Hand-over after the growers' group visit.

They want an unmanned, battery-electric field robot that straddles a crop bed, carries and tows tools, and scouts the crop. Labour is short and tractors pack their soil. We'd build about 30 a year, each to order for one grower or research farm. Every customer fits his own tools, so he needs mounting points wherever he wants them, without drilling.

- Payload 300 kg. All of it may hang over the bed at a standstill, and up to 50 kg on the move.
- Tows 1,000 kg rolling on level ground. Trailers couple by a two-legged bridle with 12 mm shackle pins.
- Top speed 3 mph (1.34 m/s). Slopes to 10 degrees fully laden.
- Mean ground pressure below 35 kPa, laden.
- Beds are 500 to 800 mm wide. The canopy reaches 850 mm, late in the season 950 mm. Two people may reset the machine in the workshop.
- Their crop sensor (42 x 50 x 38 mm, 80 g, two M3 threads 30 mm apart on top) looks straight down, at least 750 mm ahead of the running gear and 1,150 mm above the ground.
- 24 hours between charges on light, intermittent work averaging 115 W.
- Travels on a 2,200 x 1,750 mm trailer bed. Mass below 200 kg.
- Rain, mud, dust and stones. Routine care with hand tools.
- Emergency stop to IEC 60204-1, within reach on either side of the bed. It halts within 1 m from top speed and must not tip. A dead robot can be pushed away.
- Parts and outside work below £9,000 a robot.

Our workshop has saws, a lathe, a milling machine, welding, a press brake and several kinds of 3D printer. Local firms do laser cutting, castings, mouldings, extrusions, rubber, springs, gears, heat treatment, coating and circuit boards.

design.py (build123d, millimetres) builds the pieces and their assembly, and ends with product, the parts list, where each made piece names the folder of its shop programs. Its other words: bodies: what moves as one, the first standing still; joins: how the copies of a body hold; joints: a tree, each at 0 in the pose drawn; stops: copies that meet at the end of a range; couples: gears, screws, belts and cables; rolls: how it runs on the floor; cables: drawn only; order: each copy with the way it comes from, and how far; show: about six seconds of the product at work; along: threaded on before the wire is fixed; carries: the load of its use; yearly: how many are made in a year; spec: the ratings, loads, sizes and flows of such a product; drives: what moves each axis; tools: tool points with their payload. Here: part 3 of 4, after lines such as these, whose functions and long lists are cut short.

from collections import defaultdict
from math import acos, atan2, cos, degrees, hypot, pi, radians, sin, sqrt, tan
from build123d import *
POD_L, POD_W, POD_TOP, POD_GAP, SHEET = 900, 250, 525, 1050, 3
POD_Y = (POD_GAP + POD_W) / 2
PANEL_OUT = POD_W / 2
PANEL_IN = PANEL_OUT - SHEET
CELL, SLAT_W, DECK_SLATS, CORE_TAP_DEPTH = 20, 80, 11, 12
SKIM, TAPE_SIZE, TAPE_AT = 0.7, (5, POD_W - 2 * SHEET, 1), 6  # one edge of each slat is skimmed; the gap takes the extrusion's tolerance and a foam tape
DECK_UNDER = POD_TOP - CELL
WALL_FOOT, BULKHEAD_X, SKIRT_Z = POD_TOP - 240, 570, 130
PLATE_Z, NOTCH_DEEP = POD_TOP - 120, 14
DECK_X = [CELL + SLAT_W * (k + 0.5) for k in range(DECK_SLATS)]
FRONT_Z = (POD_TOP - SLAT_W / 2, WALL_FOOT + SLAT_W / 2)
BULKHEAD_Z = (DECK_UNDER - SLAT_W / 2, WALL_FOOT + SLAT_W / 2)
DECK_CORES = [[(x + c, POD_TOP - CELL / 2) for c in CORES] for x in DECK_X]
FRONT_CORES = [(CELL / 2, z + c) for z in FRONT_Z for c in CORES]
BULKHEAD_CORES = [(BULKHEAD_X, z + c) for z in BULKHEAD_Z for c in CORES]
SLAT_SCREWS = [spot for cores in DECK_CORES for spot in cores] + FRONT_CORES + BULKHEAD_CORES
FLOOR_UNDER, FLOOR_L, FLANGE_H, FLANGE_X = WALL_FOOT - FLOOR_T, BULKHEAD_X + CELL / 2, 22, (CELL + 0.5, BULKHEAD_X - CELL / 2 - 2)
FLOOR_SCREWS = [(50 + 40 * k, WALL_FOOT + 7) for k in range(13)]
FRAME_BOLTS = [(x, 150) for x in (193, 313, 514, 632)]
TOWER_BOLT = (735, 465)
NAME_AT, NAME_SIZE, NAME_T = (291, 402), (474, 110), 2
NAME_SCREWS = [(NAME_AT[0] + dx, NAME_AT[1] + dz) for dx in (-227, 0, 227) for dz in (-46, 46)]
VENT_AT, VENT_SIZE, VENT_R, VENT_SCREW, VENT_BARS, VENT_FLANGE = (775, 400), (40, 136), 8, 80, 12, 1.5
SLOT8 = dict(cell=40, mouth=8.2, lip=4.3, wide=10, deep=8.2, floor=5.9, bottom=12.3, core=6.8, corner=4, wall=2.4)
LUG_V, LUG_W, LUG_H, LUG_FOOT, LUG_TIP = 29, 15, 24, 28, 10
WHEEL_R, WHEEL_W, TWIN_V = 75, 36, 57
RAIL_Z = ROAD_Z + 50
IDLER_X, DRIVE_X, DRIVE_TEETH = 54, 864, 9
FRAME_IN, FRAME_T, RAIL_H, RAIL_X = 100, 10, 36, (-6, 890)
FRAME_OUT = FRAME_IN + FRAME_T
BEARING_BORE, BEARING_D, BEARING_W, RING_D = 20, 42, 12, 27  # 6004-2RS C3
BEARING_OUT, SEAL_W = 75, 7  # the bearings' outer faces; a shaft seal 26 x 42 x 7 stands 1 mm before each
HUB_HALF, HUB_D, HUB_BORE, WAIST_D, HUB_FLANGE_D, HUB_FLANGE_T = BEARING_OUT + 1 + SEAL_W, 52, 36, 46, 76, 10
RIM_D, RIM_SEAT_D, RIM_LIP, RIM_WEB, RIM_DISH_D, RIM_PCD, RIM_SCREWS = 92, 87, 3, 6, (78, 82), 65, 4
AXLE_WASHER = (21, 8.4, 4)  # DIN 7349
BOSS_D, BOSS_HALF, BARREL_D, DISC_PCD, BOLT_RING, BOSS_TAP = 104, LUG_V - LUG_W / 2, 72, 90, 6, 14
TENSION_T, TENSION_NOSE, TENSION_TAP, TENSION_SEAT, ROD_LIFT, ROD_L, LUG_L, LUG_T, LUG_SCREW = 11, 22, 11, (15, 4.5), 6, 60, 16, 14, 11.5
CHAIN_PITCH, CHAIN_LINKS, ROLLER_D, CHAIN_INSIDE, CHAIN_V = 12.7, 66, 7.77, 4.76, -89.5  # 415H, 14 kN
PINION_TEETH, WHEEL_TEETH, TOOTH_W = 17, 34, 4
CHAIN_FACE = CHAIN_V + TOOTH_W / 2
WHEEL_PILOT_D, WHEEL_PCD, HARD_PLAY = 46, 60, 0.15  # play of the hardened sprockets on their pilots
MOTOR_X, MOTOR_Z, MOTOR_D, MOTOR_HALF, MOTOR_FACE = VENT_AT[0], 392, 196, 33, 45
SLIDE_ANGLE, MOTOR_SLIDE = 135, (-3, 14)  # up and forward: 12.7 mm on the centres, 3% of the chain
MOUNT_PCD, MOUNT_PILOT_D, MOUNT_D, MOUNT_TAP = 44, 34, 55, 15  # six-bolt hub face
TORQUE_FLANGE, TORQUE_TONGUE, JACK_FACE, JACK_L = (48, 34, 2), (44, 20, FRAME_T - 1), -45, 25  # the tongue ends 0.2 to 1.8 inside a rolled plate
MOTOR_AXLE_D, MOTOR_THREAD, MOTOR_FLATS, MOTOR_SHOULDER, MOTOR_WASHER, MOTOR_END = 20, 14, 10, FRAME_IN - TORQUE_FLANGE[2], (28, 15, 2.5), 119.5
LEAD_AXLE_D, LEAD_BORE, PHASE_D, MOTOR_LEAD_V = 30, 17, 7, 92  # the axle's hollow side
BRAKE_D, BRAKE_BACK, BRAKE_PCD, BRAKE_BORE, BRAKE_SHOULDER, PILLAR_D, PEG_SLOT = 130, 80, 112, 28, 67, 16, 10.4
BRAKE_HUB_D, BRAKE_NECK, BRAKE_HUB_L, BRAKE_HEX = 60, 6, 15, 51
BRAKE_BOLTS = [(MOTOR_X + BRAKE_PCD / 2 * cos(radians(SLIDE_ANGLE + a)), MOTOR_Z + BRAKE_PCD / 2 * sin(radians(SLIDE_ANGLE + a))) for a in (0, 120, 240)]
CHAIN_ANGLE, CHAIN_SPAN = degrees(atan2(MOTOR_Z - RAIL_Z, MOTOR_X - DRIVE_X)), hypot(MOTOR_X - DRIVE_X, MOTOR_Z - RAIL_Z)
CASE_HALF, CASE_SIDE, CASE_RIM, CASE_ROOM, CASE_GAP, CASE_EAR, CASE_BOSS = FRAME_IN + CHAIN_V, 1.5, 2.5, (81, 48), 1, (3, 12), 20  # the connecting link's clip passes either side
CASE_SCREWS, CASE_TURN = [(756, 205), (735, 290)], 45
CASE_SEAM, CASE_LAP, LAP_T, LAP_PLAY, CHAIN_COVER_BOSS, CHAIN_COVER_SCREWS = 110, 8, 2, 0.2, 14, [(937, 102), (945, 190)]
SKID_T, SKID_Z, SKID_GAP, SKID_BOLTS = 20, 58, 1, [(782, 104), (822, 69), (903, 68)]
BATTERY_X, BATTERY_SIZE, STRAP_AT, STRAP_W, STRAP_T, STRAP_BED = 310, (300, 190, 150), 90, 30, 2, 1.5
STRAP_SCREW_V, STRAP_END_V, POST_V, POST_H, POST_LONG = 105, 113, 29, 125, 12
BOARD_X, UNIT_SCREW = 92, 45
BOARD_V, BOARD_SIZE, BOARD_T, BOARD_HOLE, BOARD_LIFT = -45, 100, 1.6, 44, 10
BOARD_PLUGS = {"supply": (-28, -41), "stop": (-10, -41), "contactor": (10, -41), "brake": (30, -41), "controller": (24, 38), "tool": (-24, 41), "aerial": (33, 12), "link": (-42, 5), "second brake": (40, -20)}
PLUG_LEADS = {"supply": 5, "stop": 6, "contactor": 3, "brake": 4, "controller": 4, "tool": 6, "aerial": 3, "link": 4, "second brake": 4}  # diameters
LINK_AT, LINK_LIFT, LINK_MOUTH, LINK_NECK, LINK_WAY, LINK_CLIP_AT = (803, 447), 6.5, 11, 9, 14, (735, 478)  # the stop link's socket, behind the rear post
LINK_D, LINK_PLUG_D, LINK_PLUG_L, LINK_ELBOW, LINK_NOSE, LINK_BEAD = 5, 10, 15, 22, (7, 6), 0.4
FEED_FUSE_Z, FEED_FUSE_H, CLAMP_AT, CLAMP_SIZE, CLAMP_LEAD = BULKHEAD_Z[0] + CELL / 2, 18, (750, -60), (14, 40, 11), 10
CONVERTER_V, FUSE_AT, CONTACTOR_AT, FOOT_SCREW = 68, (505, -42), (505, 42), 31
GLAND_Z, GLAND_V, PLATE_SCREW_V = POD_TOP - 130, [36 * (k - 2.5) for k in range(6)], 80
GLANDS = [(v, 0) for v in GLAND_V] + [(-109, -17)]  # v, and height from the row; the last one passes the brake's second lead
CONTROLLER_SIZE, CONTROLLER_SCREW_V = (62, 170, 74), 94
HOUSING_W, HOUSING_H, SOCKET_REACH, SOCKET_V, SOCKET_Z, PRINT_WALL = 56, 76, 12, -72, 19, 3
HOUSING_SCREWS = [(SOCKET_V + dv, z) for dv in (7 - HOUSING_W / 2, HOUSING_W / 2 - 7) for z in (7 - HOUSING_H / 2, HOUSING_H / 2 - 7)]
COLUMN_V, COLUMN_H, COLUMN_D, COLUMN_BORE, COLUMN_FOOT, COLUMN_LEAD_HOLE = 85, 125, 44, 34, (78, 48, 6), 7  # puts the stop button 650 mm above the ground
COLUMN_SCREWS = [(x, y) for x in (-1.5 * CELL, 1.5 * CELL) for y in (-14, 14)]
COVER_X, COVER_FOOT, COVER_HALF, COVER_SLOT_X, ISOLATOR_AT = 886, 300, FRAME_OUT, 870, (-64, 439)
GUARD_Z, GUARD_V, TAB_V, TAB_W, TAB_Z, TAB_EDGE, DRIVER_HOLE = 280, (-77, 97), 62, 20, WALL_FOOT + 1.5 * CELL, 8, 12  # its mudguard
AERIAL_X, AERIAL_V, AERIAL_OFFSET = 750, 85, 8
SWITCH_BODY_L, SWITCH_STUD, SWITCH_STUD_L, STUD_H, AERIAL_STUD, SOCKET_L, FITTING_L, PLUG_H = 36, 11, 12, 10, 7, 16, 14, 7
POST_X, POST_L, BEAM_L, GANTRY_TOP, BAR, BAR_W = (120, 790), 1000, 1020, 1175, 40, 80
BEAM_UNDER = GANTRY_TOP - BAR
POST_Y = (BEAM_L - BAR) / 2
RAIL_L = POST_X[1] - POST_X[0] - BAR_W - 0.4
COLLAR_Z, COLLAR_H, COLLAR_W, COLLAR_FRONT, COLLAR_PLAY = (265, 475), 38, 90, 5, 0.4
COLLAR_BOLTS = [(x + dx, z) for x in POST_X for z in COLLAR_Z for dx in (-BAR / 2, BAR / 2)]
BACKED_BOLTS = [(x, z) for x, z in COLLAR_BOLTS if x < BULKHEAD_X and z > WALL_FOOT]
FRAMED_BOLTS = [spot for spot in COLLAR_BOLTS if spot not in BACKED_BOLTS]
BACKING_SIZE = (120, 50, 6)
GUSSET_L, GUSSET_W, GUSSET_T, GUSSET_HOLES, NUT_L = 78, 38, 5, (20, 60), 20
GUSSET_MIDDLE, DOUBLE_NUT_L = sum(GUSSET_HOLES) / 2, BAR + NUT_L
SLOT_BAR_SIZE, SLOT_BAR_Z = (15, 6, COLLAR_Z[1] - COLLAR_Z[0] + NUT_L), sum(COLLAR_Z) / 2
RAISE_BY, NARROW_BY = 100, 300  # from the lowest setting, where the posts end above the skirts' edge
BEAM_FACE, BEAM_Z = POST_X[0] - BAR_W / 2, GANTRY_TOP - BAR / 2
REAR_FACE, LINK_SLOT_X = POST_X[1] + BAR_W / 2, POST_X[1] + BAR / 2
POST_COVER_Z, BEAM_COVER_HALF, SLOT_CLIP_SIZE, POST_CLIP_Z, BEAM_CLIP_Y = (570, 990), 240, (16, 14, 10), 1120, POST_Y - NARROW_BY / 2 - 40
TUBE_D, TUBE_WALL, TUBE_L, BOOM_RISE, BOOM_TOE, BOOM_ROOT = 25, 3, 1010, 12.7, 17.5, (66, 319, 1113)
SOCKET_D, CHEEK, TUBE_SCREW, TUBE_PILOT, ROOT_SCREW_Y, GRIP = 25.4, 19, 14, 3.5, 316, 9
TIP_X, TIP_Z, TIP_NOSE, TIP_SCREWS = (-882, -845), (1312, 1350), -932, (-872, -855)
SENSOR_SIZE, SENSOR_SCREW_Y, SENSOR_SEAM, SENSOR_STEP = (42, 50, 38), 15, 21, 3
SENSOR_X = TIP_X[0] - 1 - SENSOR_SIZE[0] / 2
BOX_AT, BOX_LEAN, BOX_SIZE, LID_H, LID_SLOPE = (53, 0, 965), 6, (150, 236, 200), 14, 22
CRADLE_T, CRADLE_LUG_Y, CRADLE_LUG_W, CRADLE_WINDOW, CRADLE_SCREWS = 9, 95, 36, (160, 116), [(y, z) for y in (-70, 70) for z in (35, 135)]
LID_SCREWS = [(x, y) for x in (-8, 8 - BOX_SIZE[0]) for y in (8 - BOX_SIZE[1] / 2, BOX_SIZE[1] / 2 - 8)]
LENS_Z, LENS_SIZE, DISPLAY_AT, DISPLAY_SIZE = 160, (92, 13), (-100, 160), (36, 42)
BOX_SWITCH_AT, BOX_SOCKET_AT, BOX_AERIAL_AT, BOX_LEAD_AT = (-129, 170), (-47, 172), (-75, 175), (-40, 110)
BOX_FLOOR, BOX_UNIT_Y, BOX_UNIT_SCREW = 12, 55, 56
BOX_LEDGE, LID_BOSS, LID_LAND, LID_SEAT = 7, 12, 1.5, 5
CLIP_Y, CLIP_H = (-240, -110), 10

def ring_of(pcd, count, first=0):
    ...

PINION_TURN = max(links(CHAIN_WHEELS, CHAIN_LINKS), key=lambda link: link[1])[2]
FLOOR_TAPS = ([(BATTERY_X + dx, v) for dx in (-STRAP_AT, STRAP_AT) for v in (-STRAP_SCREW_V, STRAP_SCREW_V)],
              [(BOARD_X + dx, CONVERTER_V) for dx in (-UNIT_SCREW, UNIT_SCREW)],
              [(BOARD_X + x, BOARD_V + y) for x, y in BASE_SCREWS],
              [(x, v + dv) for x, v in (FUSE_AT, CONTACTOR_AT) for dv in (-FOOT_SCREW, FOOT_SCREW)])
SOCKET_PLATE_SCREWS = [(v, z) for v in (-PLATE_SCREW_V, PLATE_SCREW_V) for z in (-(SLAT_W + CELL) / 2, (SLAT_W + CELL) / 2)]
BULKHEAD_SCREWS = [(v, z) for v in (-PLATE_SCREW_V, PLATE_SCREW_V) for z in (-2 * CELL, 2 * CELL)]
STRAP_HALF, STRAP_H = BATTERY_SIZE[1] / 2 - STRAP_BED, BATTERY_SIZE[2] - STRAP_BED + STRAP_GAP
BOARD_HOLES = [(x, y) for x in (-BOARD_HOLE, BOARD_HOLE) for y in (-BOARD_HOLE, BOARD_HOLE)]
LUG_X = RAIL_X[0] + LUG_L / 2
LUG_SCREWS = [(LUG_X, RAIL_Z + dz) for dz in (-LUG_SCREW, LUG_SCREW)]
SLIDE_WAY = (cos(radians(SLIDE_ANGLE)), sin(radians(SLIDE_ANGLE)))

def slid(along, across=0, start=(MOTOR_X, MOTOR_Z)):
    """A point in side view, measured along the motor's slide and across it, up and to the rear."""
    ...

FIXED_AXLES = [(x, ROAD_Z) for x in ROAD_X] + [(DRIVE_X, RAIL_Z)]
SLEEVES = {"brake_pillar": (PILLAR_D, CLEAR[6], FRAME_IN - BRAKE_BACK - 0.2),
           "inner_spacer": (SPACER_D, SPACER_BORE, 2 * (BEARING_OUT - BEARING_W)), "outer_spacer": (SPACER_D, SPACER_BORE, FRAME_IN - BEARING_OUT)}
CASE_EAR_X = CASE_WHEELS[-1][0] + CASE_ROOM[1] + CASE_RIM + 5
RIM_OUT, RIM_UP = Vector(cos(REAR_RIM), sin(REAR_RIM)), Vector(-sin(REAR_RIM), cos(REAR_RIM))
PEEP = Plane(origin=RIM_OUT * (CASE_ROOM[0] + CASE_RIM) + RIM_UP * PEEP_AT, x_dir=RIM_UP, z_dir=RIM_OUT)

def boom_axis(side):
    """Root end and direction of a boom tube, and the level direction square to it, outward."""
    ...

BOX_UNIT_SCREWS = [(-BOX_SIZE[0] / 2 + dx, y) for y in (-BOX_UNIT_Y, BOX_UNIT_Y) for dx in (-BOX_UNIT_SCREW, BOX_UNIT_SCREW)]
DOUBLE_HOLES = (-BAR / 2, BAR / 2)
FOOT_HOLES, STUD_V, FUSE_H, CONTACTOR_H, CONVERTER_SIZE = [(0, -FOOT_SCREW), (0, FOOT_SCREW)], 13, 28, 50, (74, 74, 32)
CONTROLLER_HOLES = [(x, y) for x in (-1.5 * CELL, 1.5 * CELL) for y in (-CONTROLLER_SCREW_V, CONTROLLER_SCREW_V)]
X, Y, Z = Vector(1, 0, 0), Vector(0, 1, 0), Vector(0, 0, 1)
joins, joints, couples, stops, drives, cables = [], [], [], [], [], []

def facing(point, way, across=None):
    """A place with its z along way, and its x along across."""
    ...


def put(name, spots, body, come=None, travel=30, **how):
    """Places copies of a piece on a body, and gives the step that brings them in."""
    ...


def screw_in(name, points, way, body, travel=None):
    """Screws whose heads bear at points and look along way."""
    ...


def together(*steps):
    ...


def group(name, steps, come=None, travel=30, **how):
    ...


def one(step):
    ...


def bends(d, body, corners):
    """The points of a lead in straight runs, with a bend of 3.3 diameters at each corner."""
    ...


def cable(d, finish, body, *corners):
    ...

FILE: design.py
class Pod:
    """Places one pod; side is -1 for the left and 1 for the right."""

    def __init__(self, side):
        self.side, self.word = side, "left" if side < 0 else "right"
        self.body, self.out = f"{self.word} pod", Y * side

    def at(self, x, v, z):
        return Vector(x, self.side * (POD_Y + v), z)

    def inside(self, x, y, z):
        """Board and converter lie the same way round in both pods."""
        return Vector(x, self.side * POD_Y + y, z)

    def upright(self, v0, v1, x=0, z=0, turn=0):
        """For a flat piece that is drawn in side view and lies between v0 and v1."""
        return facing(Vector(x, max(self.at(0, v0, 0).Y, self.at(0, v1, 0).Y), z), -Y, X) * Rot(0, 0, turn)

    def axial(self, x, v, z, way=1, turn=0):
        return facing(self.at(x, v, z), self.out * way, Vector(cos(radians(turn)), 0, sin(radians(turn))))

    def screws(self, name, spots, v, way, body=None):
        return screw_in(name, [self.at(x, v, z) for x, z in spots], self.out * way, body or self.body)

    def ring(self, name, x, z, pcd, count, v, way, body, turn=0):
        return self.screws(name, [(x + dx, z + dz) for dx, dz in ring_of(pcd, count, turn)], v, way, body)

    def hinge(self, name, x, z):
        joints.append({"name": name, "type": "hinge", "on": self.body, "moves": name, "at": list(self.at(x, 0, z)), "axis": [0, -1, 0]})

    def bearings(self, hub, x, z, body):
        """Two bearings, the axle, the three spacers and the two seals of a hub, which is packed with grease."""
        steps = []
        for way in (-1, 1):
            seat = self.axial(x, way * (BEARING_OUT - BEARING_W), z, way)
            outer = put("Bearing outer ring", seat, body, self.out * way, 40)
            steps.append(together(outer, put("Bearing inner ring", seat, self.body)))
            joins.append([one(outer), hub, "press"])
            if way < 0:
                steps.append(put("Inner spacer", self.axial(x, BEARING_W - BEARING_OUT, z), self.body, self.out, 160))
        steps.append(put("Axle", self.axial(x, 0, z), self.body, self.out, 220))
        for way in (-1, 1):
            steps += [put("Outer spacer", self.axial(x, way * BEARING_OUT, z, way), self.body, self.out * way, 40),
                      put("Shaft seal", self.axial(x, way * (HUB_HALF - SEAL_W), z, way), body, self.out * way, 40)]
            joins.append([one(steps[-1]), hub, "press"])
        return steps

    def wheel(self, what, x, z, twin):
        name = f"{self.word} {what}"
        self.hinge(name, x, z)
        steps = [put("Twin hub" if twin else "Single hub", self.axial(x, 0, z), name)]
        for v, way in ((-TWIN_V, -1), (TWIN_V, 1)) if twin else ((0, 1),):
            rim, tyre = put("Rim", self.axial(x, v, z), name), put("Tyre", self.axial(x, v, z), name, self.out, 40)
            joins.append([one(tyre), one(rim), "overmould"])
            steps += group(f"{name} rim {way}", [rim, tyre], self.out * way, 110)
            steps.append(self.ring("Cap screw M5x16", x, z, RIM_PCD, RIM_SCREWS, v + way * RIM_WEB / 2, way, name, 45))
        self.tyres[name] = one(tyre)
        return name, steps + self.bearings(one(steps[0]), x, z, name)

    def sprocket(self):
        name, spot = f"{self.word} track", (DRIVE_X, RAIL_Z)
        self.hinge(name, *spot)
        steps, self.discs = [put("Drive hub", self.axial(DRIVE_X, 0, RAIL_Z), name)], []
        for way in (-1, 1):
            steps.append(put("Sprocket disc", self.upright(way * BOSS_HALF, way * (BOSS_HALF + LUG_W), *spot), name, self.out * way, 80))
            self.discs.append(one(steps[-1]))
            steps.append(self.ring("Cap screw M6x25", *spot, DISC_PCD, BOLT_RING, way * (BOSS_HALF + LUG_W), way, name))
            if way < 0:
                steps.append(put("Guide ring", self.axial(DRIVE_X, 0, RAIL_Z), name, self.out, 110))
        steps.append(put("Chain wheel", self.upright(CHAIN_FACE, CHAIN_FACE - TOOTH_W, *spot), name, -self.out))
        self.chain_wheel = one(steps[-1])
        steps.append(self.ring("Cap screw M6x16", *spot, WHEEL_PCD, BOLT_RING, CHAIN_FACE - TOOTH_W, -1, name))
        return name, steps + self.bearings(one(steps[0]), *spot, name)

    def motor(self):
        """The leads are threaded through brake hub and brake and laid in the axle's grooves; they are lifted out before the torque block goes on."""
        name, spot = f"{self.word} motor", (MOTOR_X, MOTOR_Z)
        self.hinge(name, *spot)
        on_axle = lambda v, way, turn: self.axial(MOTOR_X, v, MOTOR_Z, way, turn)
        stator = put("Motor stator", on_axle(0, 1, SLIDE_ANGLE - 90), self.body)
        rotor = put("Motor rotor", on_axle(0, 1, PINION_TURN), name)
        pinion = put("Pinion", self.upright(CHAIN_FACE, CHAIN_FACE - TOOTH_W, *spot, PINION_TURN), name, -self.out, 50)
        self.pinion = one(pinion)
        drives.append({"joint": f"{self.word} track", "by": [one(stator), one(rotor)], "rated": 58, "peak": 116, "speed": 894, "brake": True})  # 2 : 1, less 3% in the chain
        return name, [
            together(stator, rotor),
            put("Pinion carrier", on_axle(-MOTOR_FACE, -1, PINION_TURN), name, -self.out, 90),
            pinion,
            self.ring("Cap screw M5x60", *spot, MOUNT_PCD, BOLT_RING, CHAIN_FACE - TOOTH_W, -1, name, PINION_TURN),
            put("Brake hub", on_axle(MOTOR_FACE, 1, PINION_TURN), name, self.out, 90),
            self.ring("Cap screw M5x25", *spot, MOUNT_PCD, BOLT_RING, MOTOR_FACE + BRAKE_HUB_L, 1, name, PINION_TURN),
            together(put("Brake disc", on_axle(MOTOR_FACE, 1, PINION_TURN), name, self.out, 90), put("Brake magnet", on_axle(MOTOR_FACE, 1, SLIDE_ANGLE), self.body)),
            put("Brake pillar", [self.axial(x, BRAKE_BACK, z) for x, z in BRAKE_BOLTS], self.body, self.out),
            self.screws("Cap screw M6x30", BRAKE_BOLTS, BRAKE_BACK + SLEEVES["brake_pillar"][2], 1),
            *[put("Torque block", on_axle(way * MOTOR_SHOULDER, way, SLIDE_ANGLE), self.body, self.out * way) for way in (-1, 1)]]

    def axle_ends(self, spots, way):
        return [put("Axle washer", [self.axial(x, way * FRAME_OUT, z, way) for x, z in spots], self.body, self.out * way),
                self.screws("Cap screw M8x20", spots, way * (FRAME_OUT + AXLE_WASHER[2]), way)]

    def motor_end(self, way):
        """To tighten the chain, slacken both nuts and turn both jack screws, all from the rear; the brake goes with the motor.
        A long 2.5 mm key reaches the jack screws under the rear cover, the inner one beside the chain case; fully forward, they keep 8 mm of thread."""
        x, z = slid(-TORQUE_TONGUE[0] / 2 - JACK_L)
        return [put("Washer M14", self.axial(MOTOR_X, way * FRAME_OUT, MOTOR_Z, way), self.body, self.out * way),
                put("Axle nut", self.axial(MOTOR_X, way * (FRAME_OUT + MOTOR_WASHER[2]), MOTOR_Z, way), self.body, self.out * way),
                screw_in(f"Set screw M5x{JACK_L}", [self.at(x, way * (FRAME_IN + FRAME_T / 2), z)], -Vector(SLIDE_WAY[0], 0, SLIDE_WAY[1]), self.body)]

    def tensioner(self, way):
        """The rod is locked in the block; the nut before the lug pulls the idler forward, and the thin one behind it locks."""
        body, come, on_rod = self.body, self.out * way, lambda x, along: facing(self.at(x, way * (FRAME_OUT + ROD_LIFT), RAIL_Z), along, Z)
        block = [put("Tension block", self.axial(IDLER_X, way * FRAME_OUT, RAIL_Z, way), body),
                 put("Tension rod", on_rod(IDLER_X - TENSION_NOSE + TENSION_TAP - 2 - ROD_L, -X), body, -X, 15),
                 put("Lock nut", on_rod(RAIL_X[0] + LUG_L, X), body, -X, 40)]
        return [*group(f"{self.word} tensioner {way}", block, come),
                self.screws("Button screw M8x25", [(IDLER_X, RAIL_Z)], way * (FRAME_OUT + TENSION_T - TENSION_SEAT[1]), way),
                put("Tension lug", self.axial(LUG_X, way * FRAME_OUT, RAIL_Z, way), body, -X, 40),
                self.screws("Cap screw M5x20", LUG_SCREWS, way * (FRAME_OUT + LUG_T), way),
                put("Nut M6", on_rod(RAIL_X[0], -X), body, -X, 20)]

    def chain_case(self):
        body, side_view = self.body, self.upright(CHAIN_V, CHAIN_V, DRIVE_X, RAIL_Z, CHAIN_ANGLE)
        place, line = side_view * Rot(0, 0, -CASE_TURN), X.rotate(Axis.Y, -CHAIN_ANGLE)
        rear = line.rotate(Axis.Y, 90)
        cover = [put("Chain cover", place, body), put("Chain plug", side_view * PEEP.location, body, line * RIM_OUT.X - rear * RIM_OUT.Y, 10)]
        return [put("Front chain case", place, body, path=[list(rear * -105), list(self.out * 230)]),
                self.screws("Button screw M5x30", CASE_SCREWS, CHAIN_V + CASE_HALF, 1),
                put("Rear chain case", place, body, rear, 90),
                put("Tapping screw 4.2x13", facing(self.at(DRIVE_X, CHAIN_V, RAIL_Z) + line * CASE_EAR_X + rear * CASE_EAR[0], rear, Y), body, rear, 15),
                put("Chain skid", self.upright(-FRAME_IN, SKID_T - FRAME_IN), body, -Z, 70),
                self.screws("Cap screw M6x25", SKID_BOLTS, -FRAME_OUT, -1),
                *group(f"{self.word} chain cover", cover, rear, 130),
                self.screws("Tapping screw 4.8x22", CHAIN_COVER_SCREWS, -FRAME_OUT, -1)]

    def link_socket(self):
        """Its pigtail passes the frame plate and a gland before the crimped contacts go into the board's plug."""
        socket = put("Link socket", self.axial(LINK_AT[0], -PANEL_OUT, LINK_AT[1], -1), self.body, -self.out, 15)
        self.socket = one(socket)
        return [socket, put("Nut M10", self.axial(LINK_AT[0], -PANEL_IN, LINK_AT[1]), self.body, self.out, 15)]

    def link_clip(self):
        clip = put("Cable clip", self.axial(LINK_CLIP_AT[0], -FRAME_IN, LINK_CLIP_AT[1], -1, 90), self.body, self.out)
        joins.append([one(clip), self.tow_plate, "glue"])  # self-adhesive foot
        return clip

    def standoffs(self, panel, small, way):
        steps = [put(name, [self.axial(x, way * PANEL_IN, z, -way) for x, z in spots], self.body, self.out * -way) for name, spots in (("Standoff", FRAME_BOLTS), ("Small standoff", small))]
        joins.extend([standoff, one(panel), "glue"] for step in steps for standoff in step["put"])  # retaining compound on the spigots
        return steps

    def frame_bolts(self, way):
        return [put("Washer M10", [self.axial(x, way * PANEL_OUT, z, way) for x, z in FRAME_BOLTS], self.body, self.out * way),
                self.screws("Cap screw M10x30", FRAME_BOLTS, way * (PANEL_OUT + 2), way)]

    def core_screws(self, cores, way=-1):
        """Behind the posts they have hexagon heads, which an open spanner reaches from above."""
        hidden = [(x, z) for x, z in cores if way < 0 and any(abs(x - post) <= BAR_W / 2 for post in POST_X)]
        kinds = (("Hex screw M5x12", hidden), ("Button screw M5x12", [spot for spot in cores if spot not in hidden]))
        return [self.screws(name, spots, way * PANEL_OUT, way) for name, spots in kinds if spots]

    def slat(self, x, z, across, name="Slat"):
        """Its skimmed edge looks against across."""
        return put(name, facing(self.at(x, 0, z), self.out, across), self.body)

    def tape(self, slat, x, z, across, weather):
        """On a slat's skimmed edge, toward the weather; the next slat or the floor squeezes it by 30%."""
        tape = put("Seam tape", facing(self.at(x, 0, z) - across * (SLAT_W / 2 - SKIM) + weather * TAPE_AT, -across, weather), self.body, -across, 5)
        joins.append([one(tape), one(slat), "glue"])  # self-adhesive
        return tape

    def deck_slat(self, k, name="Slat"):
        slat = self.slat(DECK_X[k], POD_TOP - CELL / 2, X, name)
        self.deck.append(one(slat))
        return [slat, self.tape(slat, DECK_X[k], POD_TOP - CELL / 2, X, Z)]

    def slot_nuts(self, points, way):
        return put("Slot nut M5", [facing(p, way, Y) for p in points], self.body, self.out, POD_W)

    def strap(self, x):
        """Its feet seat on the floor, and its pad keeps the battery pressed down at any tolerance and temperature."""
        strap = put("Battery strap", Pos(self.inside(x, 0, WALL_FOOT)), self.body)
        pad = put("Strap pad", Pos(self.inside(x, 0, WALL_FOOT + STRAP_H)), self.body, -Z)
        joins.append([one(pad), one(strap), "glue"])  # self-adhesive
        return group(f"{self.word} strap at {x}", [strap, pad], Z, 180)

    def floor(self):
        """In service, battery, fuses and board are reached from above: each deck slat lifts out by its own eight screws.
        The floor's flanges, the slats' ends, the wall plates, the socket housing and the stop column with its lead are bedded in non-setting sealant."""
        body, deck = self.body, lambda x, y, lift=0: self.inside(x, y, WALL_FOOT + lift)
        posts = [(BOARD_X + x, BOARD_V + y) for x, y in BOARD_HOLES]
        return [
            put("Floor", Pos(self.inside(0, 0, FLOOR_UNDER)), body),
            *group(f"{self.word} board", [put("Board base", Pos(deck(BOARD_X, BOARD_V)), body), put("Control board", Pos(deck(BOARD_X, BOARD_V, BOARD_LIFT)), body, Z),
                                          screw_in("Tapping screw 2.9x9.5", [deck(*spot, BOARD_LIFT + BOARD_T) for spot in posts], Z, body)], Z),
            put("Converter", Pos(deck(BOARD_X, CONVERTER_V)), body, Z),
            put("Fuse holder", Pos(self.at(*FUSE_AT, WALL_FOOT)), body, Z),
            put("Contactor", Pos(self.at(*CONTACTOR_AT, WALL_FOOT)), body, Z),
            screw_in("Button screw M4x8", [deck(*spot, 3) for spots in FLOOR_TAPS[1:] for spot in spots], Z, body),
            put("Battery", Pos(deck(BATTERY_X, 0)), body, Z),
            *self.strap(BATTERY_X - STRAP_AT), *self.strap(BATTERY_X + STRAP_AT),
            screw_in("Button screw M4x6", [deck(*spot, STRAP_T) for spot in FLOOR_TAPS[0]], Z, body)]

    def front_wall(self):
        body, wall = self.body, lambda x, v, dz: self.at(x, v, PLATE_Z + dz)
        sockets = [wall(CELL - SOCKET_REACH, SOCKET_V, dz) for dz in (-SOCKET_Z, SOCKET_Z)]
        slats = [self.slat(CELL / 2, z, Z) for z in FRONT_Z]
        return [
            together(*slats),
            self.tape(slats[1], CELL / 2, FRONT_Z[1], Z, -X),
            self.slot_nuts([wall(CELL, *spot) for spot in SOCKET_PLATE_SCREWS], X),
            put("Socket plate", facing(wall(CELL, 0, 0), X, self.out), body, X),
            screw_in("Button screw M5x8", [wall(CELL + SHEET, *spot) for spot in SOCKET_PLATE_SCREWS], X, body),
            put("Socket housing", facing(wall(CELL, 0, 0), -X, self.out), body, -X),
            screw_in("Tapping screw 4.2x13", [wall(CELL + SHEET, *spot) for spot in HOUSING_SCREWS], X, body),
            *[put(name, facing(p, -X), body, -X) for name, p in zip(("Tool socket", "Charge socket"), sockets)],
            put("Nut M16", [facing(p + X * PRINT_WALL, X) for p in sockets], body, X)]

    def bulkhead(self):
        body, front, back = self.body, BULKHEAD_X - CELL / 2, BULKHEAD_X + CELL / 2
        fuse_feet = [self.at(front, v, FEED_FUSE_Z) for _, v in FOOT_HOLES]
        feet = [self.inside(back, y, BULKHEAD_Z[0] + dz) for dz, y in CONTROLLER_HOLES]
        edges = list(zip(BULKHEAD_Z, (-Z, Z)))
        slats = [self.slat(BULKHEAD_X, z, across) for z, across in edges]
        return [
            together(*slats),
            *[self.tape(slat, BULKHEAD_X, z, across, X) for slat, (z, across) in zip(slats, edges)],
            self.slot_nuts([self.at(front, v, GLAND_Z + dz) for v, dz in BULKHEAD_SCREWS], -X),
            put("Bulkhead plate", facing(self.at(front - SHEET * (self.side < 0), 0, GLAND_Z), X * -self.side, self.out), body, -X),
            screw_in("Button screw M5x8", [self.at(front - SHEET, v, GLAND_Z + dz) for v, dz in BULKHEAD_SCREWS], -X, body),
            put("Gland", [facing(self.at(front, v, GLAND_Z + dz), X, Z) for v, dz in GLANDS], body, X),
            put("Nut M16", [facing(self.at(front - SHEET, v, GLAND_Z + dz), -X, Z) for v, dz in GLANDS], body, -X),
            self.slot_nuts(fuse_feet, -X),
            put("Feed fuse", facing(self.at(front, 0, FEED_FUSE_Z), -X, Z), body, -X),
            screw_in("Button screw M5x8", [p - X * 3 for p in fuse_feet], -X, body),
            self.slot_nuts(feet + [self.at(back, v, TAB_Z) for v in (-TAB_V, TAB_V)], X),
            put("Motor controller", facing(self.at(back, 0, BULKHEAD_Z[0]), X, Z * -self.side), body, X),
            screw_in("Button screw M5x8", [p + X * 3 for p in feet], X, body)]

    def stop_slat(self):
        """The first deck slat, with the stop button on its column."""
        body, spot = self.body, lambda dx, dv, lift=0: self.at(DECK_X[0] + dx, COLUMN_V + dv, POD_TOP + lift)
        top = spot(0, 0, COLUMN_H)
        column = [put("Stop column", Pos(spot(0, 0)), body), put("Stop button", facing(top, Z), body, Z),
                  put("Stop contact block", facing(top - Z * PRINT_WALL, Z), body, -Z, COLUMN_H)]
        return [
            *self.deck_slat(0, "Stop slat"),
            self.slot_nuts([spot(dx, dv) for dx, dv in COLUMN_SCREWS], Z),
            *group(f"{self.word} stop column", column, Z),
            screw_in("Button screw M5x8", [spot(dx, dv, SHEET) for dx, dv in COLUMN_SCREWS], Z, body)]

    def aerial_slat(self):
        body, clamp = self.body, self.at(*CLAMP_AT, DECK_UNDER)
        return [
            *self.deck_slat(-2, "Aerial slat"),
            self.slot_nuts([clamp], -Z),
            put("Cable clamp", Pos(clamp), body, -Z),
            screw_in("Cap screw M5x16", [clamp - Z * CLAMP_SIZE[2]], -Z, body),
            put("Deck aerial", Pos(self.at(AERIAL_X, AERIAL_V, POD_TOP)), body, Z),
            put("Nut M10", facing(self.at(AERIAL_X, AERIAL_V, DECK_UNDER), -Z), body, -Z)]

    def tail(self):
        body, slots = self.body, [self.at(COVER_SLOT_X, v, DECK_UNDER) for v in (-PLATE_SCREW_V, PLATE_SCREW_V)]
        return [
            *self.deck_slat(-1),
            self.slot_nuts(slots, -Z),
            put(f"{self.word.title()} rear cover", Pos(self.at(0, 0, 0)), body, -Z),
            screw_in("Button screw M5x8", [p - Z * SHEET for p in slots], -Z, body),
            put("Isolator knob", facing(self.at(COVER_X + SHEET, *ISOLATOR_AT), X, Z), body, X),
            put("Isolator", facing(self.at(COVER_X, *ISOLATOR_AT), X, Z), body, -X)]

    def outer_skin(self):
        body, panel_place = self.body, self.upright(PANEL_IN, PANEL_OUT)
        panel, trim = put("Outer panel", panel_place, body), put("Edge trim", panel_place, body, -Z, 400)
        nuts = put("Clinch nut", [self.axial(x, PANEL_IN, z, -1) for x, z in NAME_SCREWS], body, -self.out, 10)
        joins.append([one(trim), one(panel), "clamp"])
        joins.extend([nut, one(panel), "press"] for nut in nuts["put"])
        return [
            panel, nuts, trim, *self.standoffs(panel, [TOWER_BOLT], 1),
            put("Vent", facing(self.at(VENT_AT[0], PANEL_IN, VENT_AT[1]), self.out, X * -self.side), body, -self.out),
            self.screws("Tapping screw 2.9x9.5", [(VENT_AT[0], VENT_AT[1] + dz) for dz in (-VENT_SCREW, VENT_SCREW)], PANEL_OUT, 1),
            put("Name plate", self.upright(PANEL_OUT, PANEL_OUT + NAME_T), body, self.out),
            self.screws("Button screw M4x8", NAME_SCREWS, PANEL_OUT + NAME_T, 1)]

    def steps(self):
        body, out, word, self.tyres, self.deck = self.body, self.out, self.word, {}, []
        panel = put("Inner panel", self.upright(-PANEL_IN, -PANEL_OUT), body)
        plate = put(f"{word.title()} frame plate", self.upright(-FRAME_IN, -FRAME_OUT), body, out)
        collars = put("Post collar", [facing(Vector(x, self.side * POST_Y, z), Z, X * self.side) for x in POST_X for z in COLLAR_Z], body, -out)
        self.collars, self.tow_plate = collars["put"], one(plate)
        front, middle, rear, drive = FIXED_AXLES
        # The chain is closed by a connecting link. The endless track goes over the tyres from the open side with the idler back in its slot;
        # the idler is then pulled up, and the front road wheel goes in last, between the track's runs.
        chain = put("Chain", self.upright(CHAIN_V, CHAIN_V), body, in_place="wound")
        track = put("Track", self.upright(0, 0), body, in_place="wound")
        steps = [
            panel, *self.link_socket(), *self.standoffs(panel, FRAMED_BOLTS, -1),
            plate, *self.frame_bolts(-1),
            collars, self.screws("Countersunk screw M8x35", FRAMED_BOLTS, -FRAME_IN, 1),
            put("Backing plate", self.upright(-PANEL_IN, BACKING_SIZE[2] - PANEL_IN, POST_X[0], COLLAR_Z[1]), body, out),
            self.screws("Button screw M8x20", BACKED_BOLTS, BACKING_SIZE[2] - PANEL_IN, 1),
            *group(*self.sprocket(), out, 230), *self.axle_ends([drive], -1),
            *group(*self.motor(), out, 250), *self.motor_end(-1),
            chain, *self.chain_case(), self.link_clip(),
            *group(*self.wheel("rear wheel", *rear, True), path=[list(out * 10), [0, 0, -180]]), *self.axle_ends([rear], -1),
            *group(*self.wheel("middle wheel", *middle, False), out, 230), *self.axle_ends([middle], -1),
            *group(*self.wheel("idler", IDLER_X, RAIL_Z, False), out, 230), *self.tensioner(-1),
            track,
            *group(*self.wheel("front wheel", *front, True), path=[list(out * 9), [90, 0, 25], list(out * 200)]), *self.axle_ends([front], -1),
            put("Outer frame plate", self.upright(FRAME_IN, FRAME_OUT), body, out),
            *self.axle_ends(FIXED_AXLES, 1), *self.motor_end(1), *self.tensioner(1),
            *group(f"{word} floor", self.floor(), out, POD_W), self.screws("Button screw M4x8", FLOOR_SCREWS, -PANEL_OUT, -1),
            *group(f"{word} front wall", self.front_wall(), -X, 60), *self.core_screws(FRONT_CORES),
            *group(f"{word} bulkhead", self.bulkhead(), out, POD_W), *self.core_screws(BULKHEAD_CORES)]
        for k in range(DECK_SLATS - 2):
            steps += group(f"{word} slat {k + 1}", self.deck_slat(k) if k else self.stop_slat(), Z) + self.core_screws(DECK_CORES[k])
        steps += [
            *group(f"{word} aerial", self.aerial_slat(), Z, 40), *self.core_screws(DECK_CORES[-2]),
            *group(f"{word} tail", self.tail(), X, POD_L - FLOOR_L), *self.core_screws(DECK_CORES[-1]),
            screw_in("Button screw M5x8", [self.at(FLOOR_L + SHEET, v, TAB_Z) for v in (-TAB_V, TAB_V)], X, body),
            *group(f"{word} outer skin", self.outer_skin(), out),
            *self.frame_bolts(1),
            self.screws("Button screw M8x25", [TOWER_BOLT], PANEL_OUT, 1),
            *self.core_screws(SLAT_SCREWS, 1), self.screws("Button screw M4x8", FLOOR_SCREWS, PANEL_OUT, 1)]
        couples.append({"follows": f"{word} motor", "drive": f"{word} track", "between": [self.pinion, self.chain_wheel], "belt": one(chain)})
        for k, (name, tyre) in enumerate(self.tyres.items()):
            couples.append({"follows": name, "drive": f"{word} track", "between": [tyre, self.discs[k % 2]], "belt": one(track)})
        return steps


def slot_stops(points, way, along, body, come, travel):
    """Slot nuts that a set screw locks on the slot's floor."""
    return (put("Slot nut M8", [facing(p, way, along) for p in points], body, come, travel),
            screw_in("Set screw M8x10", [p - way * (SLOT8["bottom"] - 10) for p in points], way, body))


def side_frame(pod, body):
    """Two posts in a pod's collars, their gussets and the rail between them."""
    inward, y, height = -pod.out, pod.side * POST_Y, f"{pod.word} height"
    face = lambda x, z: Vector(x, y, z) + inward * (BAR / 2)
    outer_slots, reach, steps = [POST_X[0] - BAR / 2, POST_X[1] + BAR / 2], (SLOT_BAR_SIZE[2] + NUT_L) / 2, []
    for x, slot in zip(POST_X, outer_slots):
        post = put("Post", Pos(x, y, BEAM_UNDER - POST_L / 2), body)
        bars = put("Slot bar", [Pos(face(s, SLOT_BAR_Z) - inward * (SLOT8["lip"] + SLOT_BAR_SIZE[1] / 2)) for s in (slot, 2 * x - slot)], pod.body, -Z, POST_L / 2)
        low = slot_stops([face(slot, SLOT_BAR_Z - reach - RAISE_BY)], inward, Z, body, -Z, 100)
        high = slot_stops([face(slot, SLOT_BAR_Z + reach)], inward, Z, body, Z, POST_L)
        foot = put("End cap", facing(Vector(x, y, BEAM_UNDER - POST_L), -Z, X), body, -Z)  # covers the sawn end
        joins.append([one(foot), one(post), "press"])
        steps += group(f"{pod.word} post at {x}", [post, bars, *low, *high, foot], Z, POD_TOP)
    pod.rear_post = one(post)
    stops.extend({"joint": height, "at": at, "between": [one(bars), one(stop[0])]} for at, stop in ((0, high), (RAISE_BY, low)))
    slide = {"name": height, "type": "slide", "at": list(face(POST_X[1], COLLAR_Z[1])), "range": [0, RAISE_BY], "holds_by": [pod.collars[-1], one(post)]}
    # The gantry rests on its upper stop nuts. Two people or a hoist lift it in both pods together
    joints.append({**slide, "on": body, "moves": pod.body, "axis": [0, 0, -1], "after": {"left height": RAISE_BY}} if pod.side > 0 else
                  {**slide, "on": pod.body, "moves": body, "axis": [0, 0, 1]})
    steps.append(screw_in("Button screw M8x16", [face(x, z) + inward * COLLAR_FRONT for x, z in COLLAR_BOLTS], inward, pod.body))
    corners = [(Vector(POST_X[0] + BAR_W / 2, y, BEAM_UNDER), X), (Vector(POST_X[1] - BAR_W / 2, y, BEAM_UNDER), -X)] + [(face(x + dx, BEAM_UNDER), inward) for x in POST_X for dx in DOUBLE_HOLES]
    gussets = []
    for corner, way in corners:
        steps += [put("Double nut M8", facing(corner - Z * GUSSET_MIDDLE, way, Z), body, Z, 100),
                  put("Gusset", facing(corner, -Z, way), body, way),
                  screw_in("Button screw M8x16", [corner - Z * a + way * GUSSET_T for a in GUSSET_HOLES], way, body, 90)]
        gussets.append(one(steps[-2]))
    steps += group(f"{pod.word} rail", [put("Top rail", facing(Vector(sum(POST_X) / 2, y, BEAM_Z), X), body),
                                        put("Double nut M8", [facing(corner + way * GUSSET_MIDDLE, -Z, X) for corner, way in corners[:2]], body, X, RAIL_L)], Z)
    return steps + [screw_in("Button screw M8x16", [corner + way * a - Z * GUSSET_T for corner, way in corners[:2] for a in GUSSET_HOLES], -Z, body, 90)], gussets[2]


FRAME_BODY = {-1: "gantry", 1: "right frame"}


def cross_beam(x, slot_x):
    """A beam with its nuts, the stops of the width setting, and its caps."""
    beam = put("Cross beam", facing(Vector(x, 0, BEAM_Z), Y, X), "gantry")
    slots = (slot_x, 2 * x - slot_x)
    under = lambda side, a, slot=slot_x: Vector(slot, side * (POST_Y - BAR / 2 - a), BEAM_UNDER)
    nuts = {side: put("Double nut M8", [facing(under(side, GUSSET_MIDDLE, slot), -Z, Y) for slot in slots], FRAME_BODY[side], Y * side, 150) for side in (-1, 1)}
    reach = (DOUBLE_NUT_L + NUT_L) / 2
    inner = slot_stops([under(1, GUSSET_MIDDLE + reach + NARROW_BY)], -Z, Y, "gantry", Y, BEAM_L / 2)
    outer = slot_stops([under(1, GUSSET_MIDDLE - reach)], -Z, Y, "gantry", Y, 100)
    steps = [beam, nuts[-1], *inner, nuts[1], *outer]
    if x == POST_X[0]:
        stops.extend({"joint": "width", "at": at, "between": [one(nuts[1]), one(stop[0])]} for at, stop in ((0, outer), (NARROW_BY, inner)))
        steps.append(put("Slot nut M8", [facing(Vector(BEAM_FACE, side * y, BEAM_Z), -X, Y) for side in (-1, 1) for y in (CRADLE_LUG_Y, ROOT_SCREW_Y)], "gantry", Y, BEAM_L))
        steps.append(put("Cable clip", [Pos(x, y, BEAM_UNDER) for y in CLIP_Y], "gantry", -Z))
        joins.extend([clip, one(beam), "glue"] for clip in steps[-1]["put"])  # self-adhesive feet
    for side in (-1, 1):
        steps.append(put("End cap", facing(Vector(x, side * BEAM_L / 2, BEAM_Z), Y * side, X), "gantry", Y * side))
        joins.append([one(steps[-1]), one(beam), "press"])
    return group(f"beam at {x}", steps, Z) + [screw_in("Button screw M8x16", [under(side, a, slot) - Z * GUSSET_T for slot in slots for a in GUSSET_HOLES], -Z, FRAME_BODY[side], 90)
                                              for side in (-1, 1)]


def stop_link(beam):
    """A made-up lead, fitted last: each plug drops through the notch of an upper rear collar, and a finger pushes it home from the rear.
    Covers shut the lead in the slots of the rear posts and the rear beam, and clips hold it where it crosses between them."""
    steps = []

    def snap(name, place, body, way, onto):
        steps.append(put(name, place, body, way, 10))
        joins.append([one(steps[-1]), onto, "snap"])

    for pod in pods:
        body, y = FRAME_BODY[pod.side], pod.side * POST_Y
        snap("Link plug", facing(pod.at(LINK_AT[0] + LINK_MOUTH, -PANEL_OUT - LINK_LIFT, LINK_AT[1]), X, -Z), pod.body, X, pod.socket)
        snap("Post slot cover", facing(Vector(LINK_SLOT_X, y, sum(POST_COVER_Z) / 2) + pod.out * (BAR / 2), pod.out, Z), body, pod.out, pod.rear_post)
        snap("Slot clip", facing(Vector(REAR_FACE, y, POST_CLIP_Z), X, Z), body, X, pod.rear_post)
        snap("Slot clip", facing(Vector(REAR_FACE, pod.side * BEAM_CLIP_Y, BEAM_Z), X, Y), "gantry", X, beam)
    snap("Beam slot cover", facing(Vector(REAR_FACE, 0, BEAM_Z), X, Y), "gantry", X, beam)
    return steps


def beam_screws(y):
    """Two screws in their bushes, to the front slot of the front beam."""
    spots = [Vector(BEAM_FACE, side * y, BEAM_Z) for side in (-1, 1)]
    return [put("Crush bush", [facing(p, -X) for p in spots], "gantry", -X, 70), screw_in("Button screw M8x20", [p - X * GRIP for p in spots], -X, "gantry", 70)]

def boom():
    body, top = "gantry", Vector(TIP_X[0], 0, TIP_Z[1])
    steps = [put("Tip block", Pos(top), body), put("Tip plate", Pos(top), body, Z),
             screw_in("Tapping screw 4.2x13", [Vector(x, 0, TIP_Z[1] + SHEET) for x in TIP_SCREWS], Z, body),
             put("Tip sensor", Pos(SENSOR_X, 0, TIP_Z[1]), body, -Z),
             screw_in("Button screw M3x8", [Vector(SENSOR_X, y, TIP_Z[1] + SHEET) for y in (-SENSOR_SCREW_Y, SENSOR_SCREW_Y)], Z, body)]
    for side, word in ((-1, "Left"), (1, "Right")):
        root, along, out = boom_axis(side)
        steps += [put("Boom tube", Plane(origin=root, x_dir=out, z_dir=along).location, body, -along, 60),
                  put(f"{word} boom root", Pos(root), body, -along, 70),
                  put("Tapping screw 4.2x13", [Plane(origin=root + along * a + out * CHEEK, x_dir=along, z_dir=out).location for a in (TUBE_SCREW, TUBE_L - TUBE_SCREW)], body, out, 15)]
    return group("boom", steps, -X) + beam_screws(ROOT_SCREW_Y)


BOX = Pos(BOX_AT) * Rot(0, -BOX_LEAN, 0)
BOX_X, BOX_Z = X.rotate(Axis.Y, -BOX_LEAN), Z.rotate(Axis.Y, -BOX_LEAN)
CAMERA_SIZE, DISPLAY_CASE, RECEIVER_SIZE = (104, 26, 24), (40, 52, 10), (70, 70, 16)


def in_box(x, y, z):
    return Vector(BOX_AT) + BOX_X * x + Y * y + BOX_Z * z


def equipment_box():
    body, (deep, wide, high) = "gantry", BOX_SIZE
    screws = lambda name, points, way: put(name, [facing(p, way, Y) for p in points], body, way, 22)
    shell, lid = put("Box", BOX, body), put("Box lid", BOX * Pos(0, 0, high), body)
    camera = put("Camera", facing(in_box(PRINT_WALL - deep, 0, LENS_Z), -BOX_X, Y), body, BOX_X)
    display = put("Display", facing(in_box(DISPLAY_AT[0], PRINT_WALL - wide / 2, DISPLAY_AT[1]), -Y, BOX_X), body, Y)
    receiver = put("Satellite receiver", BOX * Pos(-deep / 2, 0, high + LID_H - PRINT_WALL), body, -BOX_Z)
    joins.extend([[one(camera), one(shell), "glue"], [one(display), one(shell), "glue"], [one(receiver), one(lid), "glue"]])  # acrylic foam tape, which seals the windows too; its thickness is left out
    steps = [shell, put("Box battery", BOX * Pos(-deep / 2, BOX_UNIT_Y, BOX_FLOOR), body, BOX_Z, high), put("Computer", BOX * Pos(-deep / 2, -BOX_UNIT_Y, BOX_FLOOR), body, BOX_Z, high),
             screws("Tapping screw 4.2x13", [in_box(x, y, BOX_FLOOR + 3) for x, y in BOX_UNIT_SCREWS], BOX_Z), camera]
    for name, side, (x, z) in (("Box switch", -1, BOX_SWITCH_AT), ("Box socket", -1, BOX_SOCKET_AT), ("Box aerial", 1, BOX_AERIAL_AT)):
        steps += [put(name, facing(in_box(x, side * wide / 2, z), Y * side, BOX_X), body, Y * side),
                  put("Nut M10", facing(in_box(x, side * (wide / 2 - PRINT_WALL), z), Y * -side, BOX_Z), body, Y * -side, 15)]
    steps += [display,
              put("Gland", facing(in_box(0, *BOX_LEAD_AT), BOX_X, Y), body, BOX_X),
              put("Nut M16", facing(in_box(-PRINT_WALL, *BOX_LEAD_AT), -BOX_X, Y), body, path=[list(-BOX_X * 30), list(BOX_Z * 120)]),
              put("Lid gasket", BOX * Pos(0, 0, high), body, BOX_Z),
              *group("box lid", [lid, receiver], BOX_Z), screws("Tapping screw 3.5x13", [in_box(x, y, high + LID_SEAT) for x, y in LID_SCREWS], BOX_Z)]
    return [put("Box cradle", Pos(BOX_AT), body, -X),
            *beam_screws(CRADLE_LUG_Y),
            *group("box", steps, -BOX_X, 40),
            screws("Tapping screw 4.8x19", [in_box(CRADLE_T, y, z) for y, z in CRADLE_SCREWS], BOX_X)]


pods = [Pod(-1), Pod(1)]
order = [step for pod in pods for step in group(pod.body, pod.steps(), pod.out)]
for pod in pods:
    frame_steps, beam_gusset = side_frame(pod, FRAME_BODY[pod.side])
    order += frame_steps
order += cross_beam(POST_X[0], POST_X[0] - BAR / 2) + cross_beam(POST_X[1], POST_X[1] + BAR / 2) + boom() + equipment_box() + stop_link("Cross beam-2")
# Either side frame can be moved in under the beams; the left one is taken as fixed
joints.append({"name": "width", "type": "slide", "on": "gantry", "moves": "right frame", "at": [POST_X[0], POST_Y, BEAM_UNDER], "axis": [0, -1, 0],
               "range": [0, NARROW_BY], "holds_by": [beam_gusset, "Cross beam-1"]})
joints.sort(key=lambda joint: (joint["type"] != "slide", joint["name"] == "right height"))


# ---------------------------------------------------------------- wiring

RED_LEAD, BLACK_LEAD, GREY_LEAD = "#b3201c plastic", "black rubber", "#6f7276 plastic"


def wire_pod(pod):
    at, inside, lead = pod.at, pod.inside, lambda d, finish, *corners: cable(d, finish, pod.body, *corners)
    post_x, post_z, stud_x = BATTERY_X + BATTERY_SIZE[0] / 2 + POST_LONG, WALL_FOOT + POST_H, FUSE_AT[0]
    fuse_in, fuse_out = (at(stud_x, FUSE_AT[1] + dv, WALL_FOOT + FUSE_H + STUD_H) for dv in (STUD_V, -STUD_V))
    main_in, main_out = (at(stud_x, CONTACTOR_AT[1] + dv, WALL_FOOT + CONTACTOR_H + STUD_H) for dv in (-STUD_V, STUD_V))
    lower, upper = (at(COVER_X - SWITCH_BODY_L - SWITCH_STUD_L, ISOLATOR_AT[0], ISOLATOR_AT[1] + dz) for dz in (-SWITCH_STUD, SWITCH_STUD))
    gland = lambda k, x, dz=0: at(x, GLAND_V[k], GLAND_Z + dz)
    terminal_x, terminal_z = BULKHEAD_X + 42, BULKHEAD_Z[0] - CONTROLLER_SIZE[2] / 2
    controller_back = BULKHEAD_X + CELL / 2 + CONTROLLER_SIZE[0]

    # Power, 16 mm2, with a boot on each stud. The isolator's leads are clamped to the deck, clear of motor and chain.
    deck = lambda x, dv: at(x, CLAMP_AT[1] + dv, DECK_UNDER - 7 / 2)
    lead(7, RED_LEAD, at(post_x, -POST_V, post_z), at(stud_x, -POST_V, post_z), fuse_in)
    lead(7, RED_LEAD, fuse_out, gland(1, stud_x), gland(1, 615), at(660, -66, GLAND_Z), deck(660, -CLAMP_LEAD), deck(lower.X - 42, -CLAMP_LEAD), lower - X * 42, lower)
    lead(7, RED_LEAD, upper, upper - X * 28, deck(upper.X - 28, CLAMP_LEAD), deck(660, CLAMP_LEAD), at(660, -40, GLAND_Z), gland(2, 615),
         gland(2, 530), at(stud_x, POST_V, GLAND_Z), main_in)
    lead(7, RED_LEAD, main_out, gland(4, stud_x), gland(4, terminal_x), at(terminal_x, GLAND_V[4], terminal_z))
    lead(7, BLACK_LEAD, at(post_x, POST_V, post_z), at(stud_x, POST_V, post_z), gland(3, 538), gland(3, terminal_x), at(terminal_x, GLAND_V[3], terminal_z))

    # The motor's leads rise out of the axle's grooves behind the brake. Two phases hang in a loop below, and the third and the sensor lead
    # pass over the axle in an S; both ways leave the motor its slide.
    def from_axle(along, across, reach, v=MOTOR_LEAD_V):
        (x, z), (far_x, far_z) = slid(along, across), slid(along, reach)
        return at(x, MOTOR_FACE, z), at(x, v, z), at(far_x, v, far_z)

    half, loop_x = PHASE_D / 2, MOTOR_X - MOTOR_D / 2 - 3
    for along in (-half, half):
        x, top, (*out, foot) = loop_x + along, BULKHEAD_Z[0] - 20 + along, from_axle(along, -half, along / 2 - 70)
        lead(PHASE_D, BLACK_LEAD, *out, foot, at(x, MOTOR_LEAD_V, foot.Z), at(x, 79, top), at(controller_back, 79, top))
    for d, along, reach, v in ((PHASE_D, half, 51, MOTOR_LEAD_V), (4, -half, 61, MOTOR_LEAD_V - 4)):
        (x, z), top = slid(38, reach), BULKHEAD_Z[0] + 12 - along
        lead(d, BLACK_LEAD, *from_axle(along, half, reach, v), at(x, v, z), at(735, v, z), at(loop_x + 16, 60, top), at(controller_back, 60, top))

    # The converter's feed and the signal leads pass over the battery, one above the other. The end glands of the row of six have two-hole inserts.
    lane = [WALL_FOOT + BATTERY_SIZE[2] + 12 + 8 * k for k in range(6)]
    converter = lambda dx, dy, z=WALL_FOOT + CONVERTER_SIZE[2]: inside(BOARD_X + dx, CONVERTER_V + dy, z)
    plug = lambda name, z=WALL_FOOT + BOARD_LIFT + BOARD_T + PLUG_H: inside(BOARD_X + BOARD_PLUGS[name][0], BOARD_V + BOARD_PLUGS[name][1], z)
    feed_in, feed_out = (at(BULKHEAD_X - CELL / 2 - FEED_FUSE_H - STUD_H, dv, FEED_FUSE_Z) for dv in (STUD_V, -STUD_V))
    lead(3, RED_LEAD, main_in - X * 5 - Z * 4, at(484, 12, main_in.Z - 4), at(484, STUD_V, FEED_FUSE_Z), feed_in)
    lead(3, RED_LEAD, feed_out, feed_out - X * 25, at(470, -STUD_V, lane[0]), converter(28, -10 * pod.side, lane[0]), converter(28, -10 * pod.side))
    lead(3, BLACK_LEAD, at(post_x - 5, POST_V, post_z + 9), at(post_x - 5, POST_V, lane[0]), converter(28, 0, lane[0]), converter(28, 0))
    lead(PLUG_LEADS["supply"], GREY_LEAD, converter(-33, -20), converter(-33, -20, 350), plug("supply", 350), plug("supply"))
    coil = at(stud_x + 24, CONTACTOR_AT[1], WALL_FOOT + 25)
    lead(PLUG_LEADS["contactor"], GREY_LEAD, plug("contactor"), plug("contactor", lane[3]), at(coil.X + 13, CONTACTOR_AT[1], lane[3]), coil + X * 13, coil)
    lead(PLUG_LEADS["controller"], GREY_LEAD, plug("controller"), plug("controller", lane[5]), at(510, GLAND_V[0], lane[5]), gland(0, 532, 2.6), gland(0, terminal_x, 2.6), at(terminal_x, -78, terminal_z))
    brake = Vector(-BRAKE_D / 2, 0, 0).rotate(Axis.Y, -20) + at(MOTOR_X, BRAKE_BACK - 14, MOTOR_Z)
    lead(PLUG_LEADS["brake"], GREY_LEAD, plug("brake"), plug("brake", lane[1]), at(495, GLAND_V[5], lane[1]), gland(5, 520, -2), gland(5, 620, -2), brake - X * 45, brake)
    # The brake's second lead keeps away from the first: beside the battery on the inner side, through its own gland and under the power leads.
    (low_v, low), away = GLANDS[-1], -X.rotate(Axis.Y, -32)
    second = at(MOTOR_X, BRAKE_BACK - 14, MOTOR_Z) + away * (BRAKE_D / 2)
    turn = second + away * 40
    lead(PLUG_LEADS["second brake"], GREY_LEAD, plug("second brake"), plug("second brake", GLAND_Z + low), at(150, low_v, GLAND_Z + low), at(625, low_v, GLAND_Z + low),
         turn - X * 36, turn, second)
    aerial = at(AERIAL_X, AERIAL_V, DECK_UNDER - AERIAL_STUD)
    lead(PLUG_LEADS["aerial"], BLACK_LEAD, plug("aerial") - Z * 5, plug("aerial", lane[4]), at(510, GLAND_V[5], lane[4]), gland(5, 532, 2.5), gland(5, 652, 2.5), at(652, 96, aerial.Z - 16), aerial - Z * 16, aerial)

    # Stop column and front wall
    stop = at(DECK_X[0], COLUMN_V, POD_TOP + COLUMN_H - PRINT_WALL - SWITCH_BODY_L)
    tool, charge = (at(CELL - SOCKET_REACH + SOCKET_L, SOCKET_V, PLATE_Z + dz) for dz in (-SOCKET_Z, SOCKET_Z))
    inlet = at(BATTERY_X - BATTERY_SIZE[0] / 2 - POST_LONG, 0, post_z)
    lead(PLUG_LEADS["stop"], GREY_LEAD, plug("stop"), plug("stop", 360), at(DECK_X[0], COLUMN_V, 460), stop)
    lead(PLUG_LEADS["tool"], GREY_LEAD, plug("tool"), plug("tool", tool.Z - 12), tool + X * 24, tool)
    lead(6, BLACK_LEAD, charge, charge + X * 28, inlet - X * 55, inlet)

    # The link socket's pigtail: over the chain case, and through the frame plate.
    (x, z), (clip_x, clip_z), clipped = LINK_AT, LINK_CLIP_AT, CLIP_H / 2 - FRAME_IN
    lead(PLUG_LEADS["link"], GREY_LEAD, plug("link"), plug("link", lane[2]), at(498, GLAND_V[0], lane[2]), gland(0, 520, -2.2), gland(0, 660, -2.2), at(690, clipped, clip_z),
         at(clip_x + 25, clipped, clip_z), at(x, CHAIN_V + 2, clip_z), at(x, CHAIN_V + 2, z), at(x, LINK_NECK - PANEL_OUT, z))

    # This side's half of the stop link: from its plug down a loop behind the post, which the height setting draws up through the collar's notch,
    # and under the covers of post and beam. The beam's clip stands near the middle of the width setting, so the lead is as taut at the narrowest
    # as at the widest; half way, it stands in a bight no deeper than the gussets.
    sunk, face, clear = SLOT8["bottom"] - 5, POST_Y + BAR / 2 - POD_Y, SLOT_CLIP_SIZE[2] / 2
    gap, rise, foot, behind = -PANEL_OUT - LINK_LIFT, POST_X[1] - 5, COLLAR_Z[0] + 35, REAR_FACE + clear
    elbow = at(x + LINK_MOUTH + LINK_PLUG_L - LINK_PLUG_D / 2, gap, z - LINK_ELBOW)
    up_the_post = [elbow - Z * RAISE_BY, at(elbow.X, gap, foot), at(rise, gap - 2, foot), at(rise, gap - 2, DECK_UNDER - 5), at(LINK_SLOT_X, gap - 2, POD_TOP),
                   at(LINK_SLOT_X, face - sunk, POST_COVER_Z[0] - 15), at(LINK_SLOT_X, face - sunk, POST_COVER_Z[1] + 10), at(LINK_SLOT_X, face + clear, POST_COVER_Z[1] + 38),
                   at(behind, face + clear, POST_CLIP_Z - 58), at(behind, face - BAR / 2, POST_CLIP_Z - 22), at(behind, face - BAR / 2, BEAM_Z), at(behind, face - BAR, BEAM_Z)]
    on_beam = [Vector(x, pod.side * y, BEAM_Z) for x, y in ((behind, BEAM_CLIP_Y + SLOT_CLIP_SIZE[0] / 2), (behind, BEAM_CLIP_Y - 18),
                                                            (REAR_FACE - sunk, BEAM_COVER_HALF + 10), (REAR_FACE - sunk, BEAM_COVER_HALF))]
    return [[pod.body, list(elbow), list(-Z)]] + bends(LINK_D, FRAME_BODY[pod.side], up_the_post) + bends(LINK_D, "gantry", on_beam)
